Subject: Horizontal freezer rack for 16 cryoboxes

Hello,

We run sample stores for hospitals and need a horizontal rack that keeps 16 cryoboxes, lids up, on the shelf of an upright freezer. Racks stand side by side with a narrow end to the door. Staff draw one out, carry it to a bench, take the box they need and put the rack back. We expect to order 1,500 a year.

The boxes are the usual 133 x 133 x 52 mm and weigh 0.45 kg full. They need the standard bay, 135 to 140 mm wide and 54 to 57 mm high. Each rack has a space 650 mm deep, 160 mm wide and 250 mm high, with the door shut. Empty, it should weigh no more than 5 kg. Either end may face the door, and a gloved hand must be able to draw the full rack out by that end.

Any box must come out while the other fifteen stay held, with the rack standing flat on the bench and not hanging over its edge. One gloved finger should free a box, with 10 N at most. Racks do get tipped, so no full box may fall out, whichever side is down.

The rack sees -196 °C in nitrogen vapour and 121 °C in the autoclave, and is washed with detergent and wiped with 70% ethanol. It slides on freezer shelves, so nothing may stand proud underneath. Outside edges must not cut thin gloves.

The maker will be a general metalware firm with cutting, pressing, bending, machining, welding and finishing in house, and regular suppliers of castings, mouldings, springs and fasteners.

Please send us a proposal.

Regards,
Purchasing, sample storage

# The design

## What the space and the boxes fix

A space of 650 x 160 x 250 mm takes four 133 mm boxes in length, one in width and four 52 mm boxes in height. Sixteen boxes therefore mean four columns of four.

A full box weighs 0.45 x 9.81 = 4.4 N; I use 4.5 N. With an empty rack of about 4 kg, the full rack weighs 40 + 16 x 4.5 = 112 N, or about 55 N an end. Drawing it along a dry shelf takes about 0.3 x 110 = 33 N, and more when frost has to break.

The harder cases are a rack tipped onto its opening, where each box pushes 4.5 N on whatever holds it, and a rack flat on a bench, where the lowest box has only the thickness of the floor beneath it.

## Ledges or full shelves

The boxes leave through one long side, so each moves little more than its own length. Twelve full shelves of 139 x 143 x 0.9 mm stainless sheet would add 1.7 kg and take the rack to about 5.7 kg, over the limit. Instead, each wall has ledges folded in from its own windows. They reach 19 mm in from the wall and are 102 mm long, so a centred box rests on 16 mm at each side. Even with a whole box at the tip of one ledge, the bending stress is 4.5 x 19 / 13.8 = 6 MPa.

The shelf pitch is 55.4 mm. That leaves 54.5 mm of height in the lower three bays and 55.2 mm in the top one. The foot flanges carry the lowest box.

## Four separate columns between two plates

One long shell with shared partitions would be shorter. But whatever pivots in a partition also sticks out into the next bay. The wire hooks described below stand 2.65 mm outside their wall, and a centred box has only 3.1 mm there; a box pushed to one side would strike them. The neighbour's wire would also need the same hole.

So each column is its own U of back and two walls, 141 mm wide, with 6 mm between columns. The gap takes two hooks, or two hems of 2.7 mm each. The length over the end walls, without their hems and handles, is 4 x 141 + 3 x 6 = 582 mm.

Flat plates tie the columns at foot and head. With half the full rack over a shelf's edge, the pull in the top plate is 55 x 145 / 224 = 36 N, which is trivial. Six spot welds join each column to each plate. Screw heads would stand proud of the sliding face; the welds leave only dents 0.1 mm deep.

## Metal for -196 and +121 °C

Carbon steel turns brittle in nitrogen vapour, and a coating would not cure that. Stainless 304 stays tough there and stands the autoclave, detergent and ethanol. All sheet is 0.9 mm. At 1.2 mm the rack would weigh about 5.3 kg; at 0.7 mm the walls would spread more than twice as far under the retainers.

## Holding one box at a time

A single bar down each column would be simple, but lifting it frees four boxes. The brief wants fifteen held, so every bay gets its own retainer: a bail of 1.5 mm half-hard 304 wire, pivoted in both walls, with a finger tab in the middle.

The bail is made 5.5 mm wider at its hooks than it sits, so its legs press on the walls. By bending of the wire, each side has a rate of about 47,000 / 35,000 = 1.3 N/mm, and 2.75 mm gives about 3.6 N. At rest, the highest stress is 3.6 x 28 / 0.33 = 305 MPa.

Shut, an upper bail leans 21 degrees forward. A rib 0.5 mm high, embossed in each wall just ahead of the leg, overlaps the leg by 0.45 mm. A box sliding forward presses the legs against the ribs. A finger on the tab snaps them past; I estimate 3 to 7 N. The bail then swings down until its bar lies about 6 mm below the shelf, and the box passes over it.

## The lowest bay on a bench

The same flat bail fails in the lowest bay. It is 28 mm from pivot to tab, and its pivot is only 12.8 mm above the bench. The tab would touch down with the knees still 3.6 mm above the bay's floor, in the way of the box.

So the four lowest retainers have bar and tab cranked back 38 degrees from the legs. Opened, bar and tab lie flat at the bench, with the top of the bar within 0.2 mm of the bay's floor.

## Handles that fit behind the door

A fixed handle with room for fingers stands about 41 mm out. Two of them would make the rack 664 mm long, over the limit, and either end may face the door. The handles therefore fold: a bail of 3 mm 301 spring wire hangs flat on each end wall and swings out 90 degrees or more. It hangs across a window, which leaves about 4 mm behind the bar for a fingertip to start it, or about 2 mm when the box there lies over against the end wall.

At 55 N the bar sees at most 55 x 76 / 4 = 1,045 N·mm, or 394 MPa, which suits spring wire. Left with the whole rack, it sees 112 x 76 / 4 = 2,128 N·mm, or 803 MPa, which such wire still bears. Its pins run in two loops lanced from the wall itself. Over the loops the rack is 590.8 mm long.

The rack hangs upright only from loops above its centre of mass. That lies at 111 mm in a full rack, but at (40 x 112 + 18 x 193) / 58 = 137 mm when only the four top bays are filled. Loops at 73.5 mm, beside the second bay, would be 37 mm too low even for a full rack. They are therefore at 184.3 mm, beside the top bay, where the end walls have no window.

## Making 1,500 a year

Column blanks measure about 440 x 260 mm, too large for progressive dies to pay at this volume. They are turret punched, with form tools for ribs and loops, and folded on a press brake. That asks for one thickness, inside radii of at least 0.9 mm, relieved corners and open hems. With both walls of a column up, the punch for a lowest ledge would strike the wall opposite at about 56 + 139 = 195 mm, above its highest window. In every column one lowest ledge must therefore be folded before its wall, and its rear is tapered to clear the punch; in the end columns it is the one on the inner wall. The end columns are mirror images of each other.

The plates are laser cut. A brush takes off burrs and breaks the rims of plates, slots and windows by 0.25 mm. Handles and retainers come off a wire bender. The handles' cut ends are then rounded; the retainers' still need it. Nothing is bought in ready made; the boxes are the customer's.

## Order of assembly

1. Spring a handle into the open loops of each end column, and close the loops round its pins.
2. Set the four columns on the bottom plate in a jig and spot weld them.
3. Lay on the top plate, check the diagonals and weld it.
4. Squeeze each retainer and thread its hooks into the walls.
5. Wash the rack, and try a gauge box and every retainer on a flat table.

## Check against the brief

- **16 boxes in standard bays:** met. 139.2 mm between walls, 136 mm between retainer legs, 54.5 to 55.2 mm high.
- **Space of 650 x 160 x 250 mm:** met, at 590.8 x 143 x 225 mm with the handles down.
- **Empty mass of 5 kg:** met, at about 4 kg: plates 1.2 kg, columns about 0.7 kg each.
- **One box out, fifteen held:** met. An opened upper retainer lies across the box below, so it must be shut before that box is taken.
- **Flat on the bench:** met by geometry. The crank has to be trimmed on a fitted sample.
- **10 N to free a box:** to be tested; estimated at 3 to 7 N, and at 4 to 9.3 N with the stiffer wire that tipping calls for. At the upper end the wire may reach its yield and take a set, so the test must repeat the opening.
- **No box falls when tipped:** missed at the worst sizes, and to be tested. I estimate that a retainer holds 6 to 7 N at nominal sizes, but only about 4.1 N with every tolerance against it, short of the 4.5 N load. Column width needs close control, and the retainers need wire a third stiffer and slower to yield: that holds 4.1 x 4/3 = 5.5 N at worst, and asks up to 7 x 4/3 = 9.3 N of the finger. Its diameter and temper, and whether it still bends to the hooks, have to be worked out.
- **Drawn out by either end:** the wire is strong enough; the loops are to be pull tested at 1.5 x 112 = 168 N, with a strap as wide as the bar, as one handle may be left with the whole rack, and the 2 to 4 mm behind the hanging bar tried with gloves. If they can't start it, the bar needs a bend outward.
- **Carried to the bench:** balance met by geometry, with a hand on each handle. The handles pivot 184 - 137 = 47 mm above the centre of mass at its highest, so the rack hangs upright from them however its bays are filled. The grip isn't shown yet: the handles have no stop at 90 degrees, so a lift presses the fingers between bar and wall. It has to be tried with gloves at 55 N, and a stop added if it pinches.
- **-196 to +121 °C and washing:** met for the 304 sheet; the cold-drawn wire of retainers and handles is to be tested cold. Bleach pits 304 and must be kept away.
- **Smooth underside:** met with the lowest retainers shut: the plate is flat, and its weld dents go 0.1 mm inward.
- **Glove-safe edges:** missed at the retainers' hooks and the handles' loops. Plate rims are broken, front edges hemmed, and the ends of the handles' pins, which lie where the fingers reach, rounded to 1 mm. But the cut ends of eight retainer hooks stand 2.65 mm out from the end walls, four at each end, and are the likeliest to catch. They must be rounded once the wire is cut, one more step for each retainer. The hook's bend stops only 0.1 mm short of the cut, and a rounded end lets the retainer swing further before it meets the hem, so hook and rounding have to be worked out together with the stiffer wire. The model below still has the softer retainers and their raw ends, and both must be put right before the rack is released. The loops' lanced edges, 4.4 mm out from the end walls, are raw too and must be broken before the handles go in. All edges are then to be tested on gloves.
- **1,500 a year:** suits these processes.

One more trade-off: the ledges start 20.5 mm inside the opening, so a box has to be entered level.

design.py (build123d, millimetres) builds the pieces and their assembly, and ends with product, the parts list, where each made piece names the folder of its shop programs. Its other words: bodies: what moves as one, the first standing still; joins: how the copies of a body hold; joints: a tree, each at 0 in the pose drawn; after: joints that move first; holds_by: the pair that keeps a setting, or hand, or load; loose: taken away before the rest moves; lifted: off the floor for this move; flexible: thin and springy; stops: copies that meet at the end of a range; order: each copy with the way it comes from, and how far; show: about six seconds of the product at work; set: formed after fitting; slack: loose by nature, but captive; prop: only held or worked on; bends: pressed aside as the other moves; carries: the load of its use; yearly: how many are made in a year; spec: the ratings, loads, sizes and flows of such a product.

FILE: design.py
"""x runs along the rack, y up a column from its foot, z from the open side to the back."""
from math import asin, atan2, cos, degrees, hypot, radians, sin, sqrt

from build123d import *


# Sheet, stainless 304
T = 0.9                                 # 20 gauge
BEND_R = T                              # inside
HEM_R = T                               # an open hem, at the brake's least radius
OUTER_R, HEM_OUTER_R = BEND_R + T, HEM_R + T
EDGE_BREAK = 0.25                       # brushed onto plate rims, slots, windows, reliefs and hem ends

# Columns. Each bay is a standard cryobox bay, 135 to 140 wide and 54 to 57 high.
COLUMNS, BAYS = 4, 4
WIDTH, HEIGHT, DEPTH = 141, 225 - 2 * T, 143
GAP = 6                                 # between columns, for hooks and open hems
SHELF_PITCH = 55.4
HEM = 10
FLANGE, FLANGE_FRONT = 20, 21           # foot and head flanges: width, set-back from the open side
CHAMFER = 6                             # lead-in corners of flanges and ledges
MITRE_GAP, CORNER_RELIEF = 0.5, 2.5
SLOT_L, SLOT_W, SLOT_R = 114, 25, 1     # back slots and wall windows
FIRST_SLOT, TOP_SLOT = 47, 204
LEDGE_W, LEDGE_L, LEDGE_RELIEF = 20, 102, 1.5
TAPER_W, TAPER_L = 16, 45               # one lowest ledge of each column clears the brake's punch
PIVOT_UP, PIVOT_Z = 11, 12              # retainer holes: above each shelf, behind the open side
PIVOT_D = 3.3                           # a finished hook passes through
RIB_L, RIB_W = 10, 1.2                  # detent ribs, at their top
RIB_H, RIB_R = 0.5, 1.2                 # height and crest radius
RIB_AT, LOW_RIB_AT = (5, 5), (2.5, 6)   # above and ahead of the hole; the lowest suits its cranked retainer
LOOP_Y, LOOP_SPAN, LOOP_W = 184.3, 61, 5    # handle loops, above the centre of mass however the bays are filled
LOOP_H, LOOP_R = 4.4, 2                 # lanced long and flat, then closed round the pins

# Tie plates
PLATE_R = 1.5
SPOT_D, SPOT_DENT = 4, 0.1
SIDE_SPOT_X, SIDE_SPOT_ZS = 59.5, (43, 120)
BACK_SPOT_X, BACK_SPOT_Z = 39, 132.5

# Retainers, of half-hard drawn wire. They are made 5.5 wider at the hooks and sprung into their holes, so that the legs
# press on the walls, 136 apart, and the ribs hold a full box at nominal sizes, but not yet at the worst. A leg springs in
# to pass its rib; its hook has room to follow.
WIRE_D, WIRE_R = 1.5, 3
LEG_X, LEG_L, BAR_RISE = 68.8, 19, 2.5
TAB_FOOT, TAB_TOP, TAB_H = 16, 9, 6.5
HOOK_X, PIN_DROP = 72.4, 1
HOOK_R, HOOK_L = 2.25, 2.8              # one diameter inside, and short enough to thread
CRANK = 38                              # opened, the lowest bar and tab lie flat on the bench, below the box

# Handle, a bail of spring wire that is sprung into its loops
HANDLE_D = 3
HANDLE_R = 6                            # the least for spring wire
HANDLE_W, HANDLE_DROP = 76, 38
HANDLE_PIN = 16
HANDLE_END_R = 1                        # the pins' cut ends, which fingers reach

# The user's cryobox, in the lowest bay of a column
BOX_W, BOX_H, BOX_R, BOX_WALL = 133, 52, 2, 1
BOX_COLUMN = 1
BOX_PLAY = 0.3

LENGTH = COLUMNS * WIDTH + (COLUMNS - 1) * GAP
WALL_X = WIDTH / 2 - T                  # inside face of a wall
COLUMN_XS = [(i - (COLUMNS - 1) / 2) * (WIDTH + GAP) for i in range(COLUMNS)]
SHELF_YS = [T + i * SHELF_PITCH for i in range(BAYS)]
SLOT_YS = [FIRST_SLOT + i * SHELF_PITCH for i in range(BAYS - 1)] + [TOP_SLOT]
WINDOW_YS = [y + LEDGE_RELIEF - SLOT_W / 2 for y in SHELF_YS[1:]]
PIVOT_YS = [y + PIVOT_UP for y in SHELF_YS]
RIBS = [(y + up, PIVOT_Z - ahead) for y, (up, ahead) in zip(PIVOT_YS, [LOW_RIB_AT] + [RIB_AT] * (BAYS - 1))]
LOOP_ZS = [(DEPTH - LOOP_SPAN) / 2, (DEPTH + LOOP_SPAN) / 2]
LOOP_PEAK = LOOP_H + LOOP_R * (sqrt(2) - 1)     # where the 45 degree flanks meet
LOOP_PATH = [(-LOOP_PEAK, 0), (0, LOOP_PEAK), (LOOP_PEAK, 0)]
COLUMN_SPOTS = [(side * x, z) for side in (-1, 1)
                for x, z in [(BACK_SPOT_X, BACK_SPOT_Z), *[(SIDE_SPOT_X, z) for z in SIDE_SPOT_ZS]]]
SPOTS = [(x + dx, z) for x in COLUMN_XS for dx, z in COLUMN_SPOTS]
HANDLE_X = LENGTH / 2 + (LOOP_H - T) / 2


def lean(up, ahead):
    """How far a shut retainer leans forward: its legs lie on the upper ends of the ribs at that place."""
    end = up + (RIB_L - RIB_W) / 2
    reach = RIB_W / 2 + LEG_X - (WALL_X - RIB_H) + WIRE_D / sqrt(2)
    return degrees(atan2(ahead, end) - asin(reach / hypot(ahead, end)))


def both_halves(half):
    """The corners (x, y, z, radius) of a symmetric wire, from those of its right half."""
    return half + [(-x, y, z, r) for x, y, z, r in reversed(half)]


def retainer_path(crank):
    """Hook, pin and leg, then bar and tab in a plane that is cranked back from the legs'."""
    bar = [(x, LEG_L + rise * cos(radians(crank)), rise * sin(radians(crank)), WIRE_R)
           for x, rise in ((LEG_X, 0), (TAB_FOOT / 2, BAR_RISE), (TAB_TOP / 2, BAR_RISE + TAB_H))]
    return both_halves([(HOOK_X, -HOOK_L, 0, 0), (HOOK_X, -PIN_DROP, 0, HOOK_R), (LEG_X, 0, 0, HOOK_R), *bar])


def tab_at(x, bay):
    """The top of the shut retainer's tab in that bay."""
    crank, tilt = (0, LEAN) if bay else (CRANK, LOW_LEAN)
    arms = [(LEG_L, radians(tilt)), (BAR_RISE + TAB_H, radians(tilt - crank))]
    return [x, PIVOT_YS[bay] + sum(r * cos(a) for r, a in arms), PIVOT_Z - sum(r * sin(a) for r, a in arms)]


LEAN, LOW_LEAN = lean(*RIB_AT), lean(*LOW_RIB_AT)
BOX_X, BOX_Y = COLUMN_XS[BOX_COLUMN], SHELF_YS[0] + BOX_PLAY
BOX_Z = tab_at(BOX_X, 0)[2] + WIRE_D / 2
HANDLE_PATH = both_halves([(HANDLE_W / 2 - HANDLE_PIN, 0, 0, 0), (HANDLE_W / 2, 0, 0, HANDLE_R),
                           (HANDLE_W / 2, -HANDLE_DROP, 0, HANDLE_R)])


def make_rib():
    """An emboss along y that rises from z = 0, with flanks at 45 degrees."""
    with BuildPart() as rib:
        with BuildSketch():
            SlotOverall(RIB_L + 2 * RIB_H, RIB_W + 2 * RIB_H, rotation=90)
        extrude(amount=RIB_H, taper=45)
        fillet(rib.edges().group_by(Axis.Z)[-1], RIB_R)
    return rib.part


def make_column(side=1):
    """A column whose lowest ledge on that side is tapered at the rear, as it must be folded before its wall."""
    with BuildPart() as column:
        # Back, walls and flanges, as a tray that is open at z = 0
        for inset, radius, mode in ((0, OUTER_R, Mode.ADD), (T, BEND_R, Mode.SUBTRACT)):
            with BuildPart(mode=mode) as block:
                with Locations((0, HEIGHT / 2)):
                    Box(WIDTH - 2 * inset, HEIGHT - 2 * inset, DEPTH - inset,
                        align=(Align.CENTER, Align.CENTER, Align.MIN))
                fillet(block.edges().filter_by_position(Axis.Z, 1, DEPTH), radius)

        # Reliefs at the back's corners
        with Locations((0, HEIGHT / 2, DEPTH)), GridLocations(WIDTH, HEIGHT, 2, 2):
            Box(2 * CORNER_RELIEF, 2 * CORNER_RELIEF, 2 * CORNER_RELIEF, mode=Mode.SUBTRACT)
        chamfer(column.edges(Select.NEW), EDGE_BREAK)

        # Flanges: their inner outline and their mitres
        inner = WIDTH / 2 - FLANGE
        with BuildSketch(Plane.XZ, Plane.XZ.offset(-HEIGHT)):
            Polygon((0, 0), (WIDTH / 2, 0), (WIDTH / 2, FLANGE_FRONT), (inner + CHAMFER, FLANGE_FRONT),
                    (inner, FLANGE_FRONT + CHAMFER), (inner, DEPTH - FLANGE), (0, DEPTH - FLANGE), align=None)
            with Locations((inner + FLANGE / 2, DEPTH - FLANGE / 2)):
                Rectangle(2 * FLANGE, MITRE_GAP, rotation=45)
            mirror(about=Plane.YZ)
        extrude(amount=OUTER_R, both=True, mode=Mode.SUBTRACT)

        # The electrodes' dents in the flanges, which come with the welding
        with BuildSketch(Plane.XZ.offset(-T), Plane.XZ.offset(T - HEIGHT)):
            with Locations(COLUMN_SPOTS):
                Circle(SPOT_D / 2)
        extrude(amount=SPOT_DENT, both=True, mode=Mode.SUBTRACT)

        # Front edges, hemmed outward
        with Locations((0, HEIGHT / 2)):
            Box(WIDTH, HEIGHT, 2 * HEM_OUTER_R, mode=Mode.SUBTRACT)
        with BuildSketch(Plane.XZ.offset(-OUTER_R)):
            with Locations((WIDTH / 2 + HEM_R, HEM_OUTER_R)):
                Circle(HEM_OUTER_R)
                Circle(HEM_R, mode=Mode.SUBTRACT)
                Rectangle(2 * HEM_OUTER_R, HEM_OUTER_R, align=(Align.CENTER, Align.MIN), mode=Mode.SUBTRACT)
            with Locations((WIDTH / 2 + 2 * HEM_R, HEM_OUTER_R)):
                Rectangle(T, HEM - HEM_OUTER_R, align=Align.MIN)
            mirror(about=Plane.YZ)
        extrude(amount=2 * OUTER_R - HEIGHT)
        chamfer(column.edges().filter_by(Plane.XZ).filter_by_position(Axis.Z, 0, FLANGE_FRONT - T), EDGE_BREAK)

        # Slots in the back
        with BuildSketch(Plane.XY.offset(DEPTH)):
            with Locations([(0, y) for y in SLOT_YS]):
                RectangleRounded(SLOT_L, SLOT_W, SLOT_R)
        extrude(amount=-T, mode=Mode.SUBTRACT)
        chamfer(column.edges(Select.LAST).filter_by(Plane.XY), EDGE_BREAK)

        # Windows and retainer holes, through both walls
        with BuildSketch(Plane.YZ):
            with Locations([(y, DEPTH / 2) for y in WINDOW_YS]):
                RectangleRounded(SLOT_W, SLOT_L, SLOT_R)
        extrude(amount=WIDTH / 2, both=True, mode=Mode.SUBTRACT)
        chamfer(column.edges(Select.LAST).filter_by(Plane.YZ), EDGE_BREAK)
        with BuildSketch(Plane.YZ):
            with Locations([(y, PIVOT_Z) for y in PIVOT_YS]):
                Circle(PIVOT_D / 2)
        extrude(amount=WIDTH / 2, both=True, mode=Mode.SUBTRACT)

        # Ledges, folded in from the top of each window
        with BuildPart(mode=Mode.PRIVATE) as ledge:
            with BuildSketch(Plane.XY.offset(DEPTH / 2)):
                with BuildLine():
                    FilletPolyline((WIDTH / 2 - T / 2, LEDGE_RELIEF + EDGE_BREAK), (WIDTH / 2 - T / 2, -T / 2),
                                   (WIDTH / 2 - LEDGE_W, -T / 2), radius=BEND_R + T / 2)
                trace(line_width=T)
            extrude(amount=LEDGE_L / 2, both=True)
            chamfer(ledge.edges().filter_by(Axis.Y).group_by(Axis.X)[0], CHAMFER)
            mirror(about=Plane.YZ)
        with Locations([(0, y) for y in SHELF_YS[1:]]):
            add(ledge.part)
        tip, rear = WIDTH / 2 - LEDGE_W, (DEPTH + LEDGE_L) / 2
        taper = [(side * tip, rear - TAPER_L), (side * (tip + TAPER_W), rear), (side * tip, rear)]
        with BuildSketch(Plane.XZ.offset(-SHELF_YS[1])):
            Polygon(*taper[::side], align=None)
        extrude(amount=T, mode=Mode.SUBTRACT)

        # Detent ribs, embossed inward in front of each retainer's legs
        rib = make_rib()
        for x, mode in ((WALL_X, Mode.ADD), (WIDTH / 2, Mode.SUBTRACT)):
            with Locations([Location((side * x, y, z), (0, -90 * side, 0)) for side in (-1, 1) for y, z in RIBS]):
                add(rib, mode=mode)
    return column.part


def make_middle_column():
    return make_column()


def make_end_column(side, loop=LOOP_PATH, radius=LOOP_R):
    """A column whose outer wall has two lanced loops for the handle, and whose inner wall has the tapered ledge."""
    foot = loop[-1][0] + LOOP_R
    with BuildPart() as column:
        add(make_column(-side))
        with BuildSketch(mode=Mode.PRIVATE) as arch:
            with BuildLine():
                FilletPolyline((-foot, 0), *loop, (foot, 0), radius=radius)
                Polyline((foot, 0), (foot, -T), (-foot, -T), (-foot, 0))
            make_face()
        for x, mode in ((WIDTH / 2, Mode.ADD), (WALL_X, Mode.SUBTRACT)):
            with BuildSketch(*[Plane.XY.offset(z) for z in LOOP_ZS]):
                with Locations(Location((side * x, LOOP_Y), -90 * side)):
                    add(arch.sketch)
            extrude(amount=LOOP_W / 2, both=True, mode=mode)
    return column.part


def make_left_column():
    return make_end_column(-1)


def make_right_column():
    return make_end_column(1)


def make_tie_plate():
    with BuildPart() as plate:
        with BuildSketch():
            RectangleRounded(LENGTH, DEPTH, PLATE_R, align=(Align.CENTER, Align.MIN))
        extrude(amount=T)
        chamfer(plate.edges().filter_by(Plane.XY), EDGE_BREAK)
        # The electrodes' dents, six to a column; the laser only rings their places
        with BuildSketch(Plane.XY.offset(T)):
            with Locations(SPOTS):
                Circle(SPOT_D / 2)
        extrude(amount=-SPOT_DENT, mode=Mode.SUBTRACT)
    return plate.part


def bent_wire(corners, d):
    with BuildPart() as wire:
        with BuildLine() as path:
            FilletPolyline([c[:3] for c in corners], radius=[c[3] for c in corners[1:-1]])
        with BuildSketch(Plane(path.wire() @ 0, z_dir=path.wire() % 0)):
            Circle(d / 2)
        sweep()
    return wire.part


def make_retainer():
    return bent_wire(retainer_path(0), WIRE_D)


def make_low_retainer():
    return bent_wire(retainer_path(CRANK), WIRE_D)


def make_handle():
    with BuildPart() as handle:
        add(bent_wire(HANDLE_PATH, HANDLE_D))
        ends = handle.faces().filter_by(GeomType.PLANE)
        fillet([edge for end in ends for edge in end.edges()], HANDLE_END_R)
    return handle.part


def make_cryobox():
    """The standard cryobox, lid on, as one shell."""
    with BuildPart() as box:
        Box(BOX_W, BOX_H, BOX_W, align=(Align.CENTER, Align.MIN, Align.MIN))
        fillet(box.edges().filter_by(Axis.Y), BOX_R)
        with Locations((0, BOX_H / 2, BOX_W / 2)):
            Box(BOX_W - 2 * BOX_WALL, BOX_H - 2 * BOX_WALL, BOX_W - 2 * BOX_WALL, mode=Mode.SUBTRACT)
    return box.part


if __name__ == "__main__":
    middle, plate, handle = make_middle_column(), make_tie_plate(), make_handle()
    retainer, low_retainer = make_retainer(), make_low_retainer()
    assembly = Compound(children=[
        Location((0, 0, 0), (90, 0, 0)) * plate,  # Tie plate-1
        Location((0, HEIGHT, 0), (90, 180, 0)) * plate,  # Tie plate-2
        Location((COLUMN_XS[0], 0, 0)) * make_left_column(),  # Left column-1
        *[Location((x, 0, 0)) * middle for x in COLUMN_XS[1:-1]],  # Middle column
        Location((COLUMN_XS[-1], 0, 0)) * make_right_column(),  # Right column-1
        *[Location((x, y, PIVOT_Z), (-LEAN, 0, 0)) * retainer for x in COLUMN_XS for y in PIVOT_YS[1:]],  # Retainer
        *[Location((x, PIVOT_YS[0], PIVOT_Z), (-LOW_LEAN, 0, 0)) * low_retainer for x in COLUMN_XS],  # Low retainer
        Location((-HANDLE_X, LOOP_Y, DEPTH / 2), (0, 90, 0)) * handle,  # Handle-1
        Location((HANDLE_X, LOOP_Y, DEPTH / 2), (0, 90, 0)) * handle,  # Handle-2
        Location((BOX_X, BOX_Y, BOX_Z)) * make_cryobox(),  # Cryobox-1
    ])

# A retainer turns either way until its hooks meet the hems; the lowest opens only to the bottom plate's edge.
HOOK_STOP = degrees(asin((PIVOT_Z - HEM) / hypot(HOOK_L, WIRE_D / 2)) - atan2(WIRE_D / 2, HOOK_L))
PLATE_STOP = degrees(atan2(PIVOT_Z, -PIVOT_YS[0]) - asin(WIRE_D / 2 / hypot(PIVOT_Z, PIVOT_YS[0])))
RANGE, LOW_RANGE = [-HOOK_STOP - LEAN, 180 + HOOK_STOP - LEAN], [-HOOK_STOP - LOW_LEAN, PLATE_STOP - LOW_LEAN]
OPEN = 180 - 2 * LEAN                   # lying on the box below
LOW_OPEN = 90 + CRANK - LOW_LEAN        # bar and tab flat on the bench

COLUMN_COPIES = ["Left column-1", "Middle column-1", "Middle column-2", "Right column-1"]
PLACES = [(f"retainer {i * BAYS + bay + 1}", f"Retainer-{i * (BAYS - 1) + bay}" if bay else f"Low retainer-{i + 1}",
           COLUMN_COPIES[i], COLUMN_XS[i], bay) for i in range(COLUMNS) for bay in range(BAYS)]
HANDLES = [(1, COLUMN_COPIES[0], -1), (2, COLUMN_COPIES[-1], 1)]
BOX_HOME, BOX_OUT = BOX_Z + BOX_W - (DEPTH - T), DEPTH + 25
GRIPS = {n: [side * HANDLE_X, LOOP_Y - HANDLE_DROP, DEPTH / 2] for n, _, side in HANDLES}
FULL_BOX_N, FULL_RACK_N, PUSH_OUT = 4.5, 110, 20
WORKED = {"hold": "Tie plate-1", "source": "worked"}
ON_SHELF = {"mate": "freezer shelf", "grip": "Handle-2", "at": GRIPS[2], "source": "worked",
            "by": ["bottom plate rubbing on the freezer shelf", "ice"]}
ON_LOW_TAB, ON_TAB = [{"joint": joint, "grip": copy, "at": tab_at(x, bay), "by": [[copy, column]], **WORKED}
                      for joint, copy, column, x, bay in PLACES if x == BOX_X and bay in (0, BAYS - 1)]
BOX_GATE = ON_LOW_TAB["joint"]
ON_BOX = {"joint": "box", "grip": "Cryobox-1", "at": [BOX_X, BOX_Y + BOX_H / 2, BOX_Z],
          "by": [["Cryobox-1", COLUMN_COPIES[BOX_COLUMN]], "ice"], **WORKED}
STAINLESS = {"material": "stainless steel 304", "finish": "stainless steel"}
SPRING_WIRE = {**STAINLESS, "material": "stainless spring steel 301"}

product = {
    "name": "Horizontal freezer rack for 16 cryoboxes",
    "yearly": 1500,
    "pieces": {
        "Tie plate": {"folder": "tie_plate", **STAINLESS},
        "Left column": {"folder": "left_column", **STAINLESS, "set": True},
        "Middle column": {"folder": "middle_column", **STAINLESS},
        "Right column": {"folder": "right_column", **STAINLESS, "set": True},
        "Retainer": {"folder": "retainer", **STAINLESS, "flexible": True},
        "Low retainer": {"folder": "low_retainer", **STAINLESS, "flexible": True},
        "Handle": {"folder": "handle", **SPRING_WIRE},
        "Cryobox": {"bought": "cryobox 133 x 133 x 52", "material": "PC", "finish": "clear", "grams": 150, "prop": True},
    },
    "bodies": {
        "frame": ["Tie plate-1", "Tie plate-2", *COLUMN_COPIES],
        **{joint: [copy] for joint, copy, *_ in PLACES},
        **{f"handle {n}": [f"Handle-{n}"] for n, *_ in HANDLES},
        "box": ["Cryobox-1"],
    },
    # Each weld is six resistance spots through plate and flange, with no seam
    "joins": [[f"Tie plate-{n}", column, "weld"] for n in (1, 2) for column in COLUMN_COPIES],
    "joints": [
        *[{"name": f"handle {n}", "type": "hinge", "on": "frame", "moves": f"handle {n}",
           "at": [side * HANDLE_X, LOOP_Y, DEPTH / 2], "axis": [0, 0, side], "range": [0, 180],
           "holds_by": "hand", "slack": True} for n, _, side in HANDLES],
        {"name": "box", "type": "slide", "on": "frame", "moves": "box",
         "at": [BOX_X, BOX_Y, BOX_Z], "axis": [0, 0, -1], "range": [BOX_HOME, BOX_OUT],
         "after": {BOX_GATE: LOW_OPEN}, "loose": True},
        # The ribs hold a retainer shut; open, it stays by its weight and the rub of its legs on the walls.
        *[{"name": joint, "type": "hinge", "on": "frame", "moves": joint, "at": [x, PIVOT_YS[bay], PIVOT_Z],
           "axis": [-1, 0, 0], "range": RANGE if bay else LOW_RANGE, "holds_by": [copy, column], "lifted": True}
          for joint, copy, column, x, bay in PLACES],
    ],
    "bends": [[copy, column] for _, copy, column, *_ in PLACES],
    "stops": [
        *[{"joint": joint, "at": at, "between": [copy, other]} for joint, copy, column, _, bay in PLACES
          for at, other in zip(RANGE if bay else LOW_RANGE, [column, column if bay else "Tie plate-1"])],
        *[{"joint": f"handle {n}", "at": at, "between": [f"Handle-{n}", column]}
          for n, column, _ in HANDLES for at in (0, 180)],
        {"joint": "box", "at": BOX_HOME, "between": ["Cryobox-1", COLUMN_COPIES[BOX_COLUMN]]},
    ],
    # The handles' loops are closed while an anvil reaches behind them; the retainers spring in after welding.
    "order": [
        *[{"group": f"end {n}", "steps": [{"put": [column]}, {"put": [f"Handle-{n}"], "from": [side, 0, 0], "travel": 20}]}
          for n, column, side in HANDLES],
        {"put": ["Tie plate-1"]},
        *[{"put": [column], "from": [0, 1, 0], "travel": HEIGHT + 10} for column in ["@end 1", *COLUMN_COPIES[1:-1], "@end 2"]],
        {"put": ["Tie plate-2"], "from": [0, 1, 0], "travel": 20},
        {"put": [copy for _, copy, *_ in PLACES], "from": [0, 0, -1], "travel": 20},
        # The box goes in over its opened retainer.
        {"put": ["Cryobox-1"], "from": [0, 0, -1], "travel": DEPTH},
    ],
    "show": [
        {"move": {"handle 1": 90, "handle 2": 90}, "seconds": 1},
        {"move": {BOX_GATE: LOW_OPEN, ON_TAB["joint"]: OPEN}, "seconds": 1},
        {"move": {"box": DEPTH - PUSH_OUT}, "seconds": 1.2},
        {"move": {"box": 0}, "seconds": 1.2},
        {"move": {BOX_GATE: 0, ON_TAB["joint"]: 0}, "seconds": 1},
        {"move": {"handle 1": 0, "handle 2": 0}, "seconds": 1},
    ],
    # In use the rack stands on Tie plate-1, so weight acts along -y.
    "carries": [{"on": COLUMN_COPIES, "newtons": COLUMNS * BAYS * FULL_BOX_N, "way": [0, -1, 0]}],
    "spec": {
        "size": [590, 225, 143],
        "grams": 4000,
        "mates": [["Middle column-2", "cryobox bay"]],
        "meets": ["water", "ethanol", "autoclave"],
        "range_c": [-196, 121],
        "celsius": [-196, 121],
        "loads": [
            # The handle is drawn hanging, so a carrying hand's pull, away from the loops, runs down it
            {"on": "Handle-1", "newtons": FULL_RACK_N / 2, "way": [0, -1, 0], "at": GRIPS[1]},
            {"on": "Middle column-2", "newtons": FULL_BOX_N, "way": [0, -1, 0],
             "at": [COLUMN_XS[2] + BOX_W / 2, SHELF_YS[1], DEPTH / 2]},
        ],
        "acts": [
            {"act": "swing the front handle out", "joint": "handle 2", "from": 0, "to": 90, "grip": "Handle-2",
             "at": GRIPS[2], "by": [["Handle-2", "Right column-1"]], "curve": [[0, 0], [45, 0.04], [90, 0.06]], **WORKED},
            {"act": "draw the full rack out", "from": 0, "to": WIDTH + GAP,
             "curve": [[0, 0], [1, 40], [5, 33], [WIDTH + GAP, 33]], **ON_SHELF},
            {"act": "swing the rear handle out, to carry", "joint": "handle 1", "from": 0, "to": 90, "grip": "Handle-1",
             "at": GRIPS[1], "by": [["Handle-1", "Left column-1"]], "curve": [[0, 0], [45, 0.04], [90, 0.06]], **WORKED},
            {"act": "open the lowest retainer", "from": 0, "to": LOW_OPEN,
             "curve": [[0, 0], [1, 5.2], [6, 1.8], [25, 1.2], [80, 0.8], [88, 0.1], [LOW_OPEN, 0.1]], **ON_LOW_TAB},
            {"act": "push the box out through the back slot", "from": 0, "to": PUSH_OUT,
             "curve": [[0, 0], [0.5, 4], [2, 1.4], [PUSH_OUT, 1.4]], **ON_BOX, "at": [BOX_X, FIRST_SLOT, BOX_Z + BOX_W]},
            {"act": "take the box out", "from": PUSH_OUT, "to": DEPTH,
             "curve": [[PUSH_OUT, 1.8], [PUSH_OUT + 2, 1.4], [DEPTH, 1.4]], **ON_BOX},
            {"act": "put the box in", "from": DEPTH, "to": BOX_HOME,
             "curve": [[DEPTH, 1.4], [0, 1.4], [BOX_HOME, 3]], **ON_BOX},
            {"act": "shut the lowest retainer", "from": LOW_OPEN, "to": 0,
             "curve": [[LOW_OPEN, 0.1], [86, 0.1], [84, 3.8], [70, 0.9], [8, 1.4], [1, -1], [0, 0]], **ON_LOW_TAB},
            {"act": "open an upper retainer", "from": 0, "to": OPEN,
             "curve": [[0, 0], [1, 3.3], [6, 1.8], [25, 1.2], [68, 0.7], [76, 0.1], [OPEN, 0.1]], **ON_TAB},
            {"act": "shut an upper retainer", "from": OPEN, "to": 0,
             "curve": [[OPEN, 0.1], [76, 0.1], [74, 4], [60, 0.7], [8, 1.4], [1, -1], [0, 0]], **ON_TAB},
            {"act": "push the full rack home", "from": WIDTH + GAP, "to": 0,
             "curve": [[WIDTH + GAP, 0], [WIDTH + GAP - 1, 38], [WIDTH, 33], [0, 33]], **ON_SHELF},
        ],
    },
}
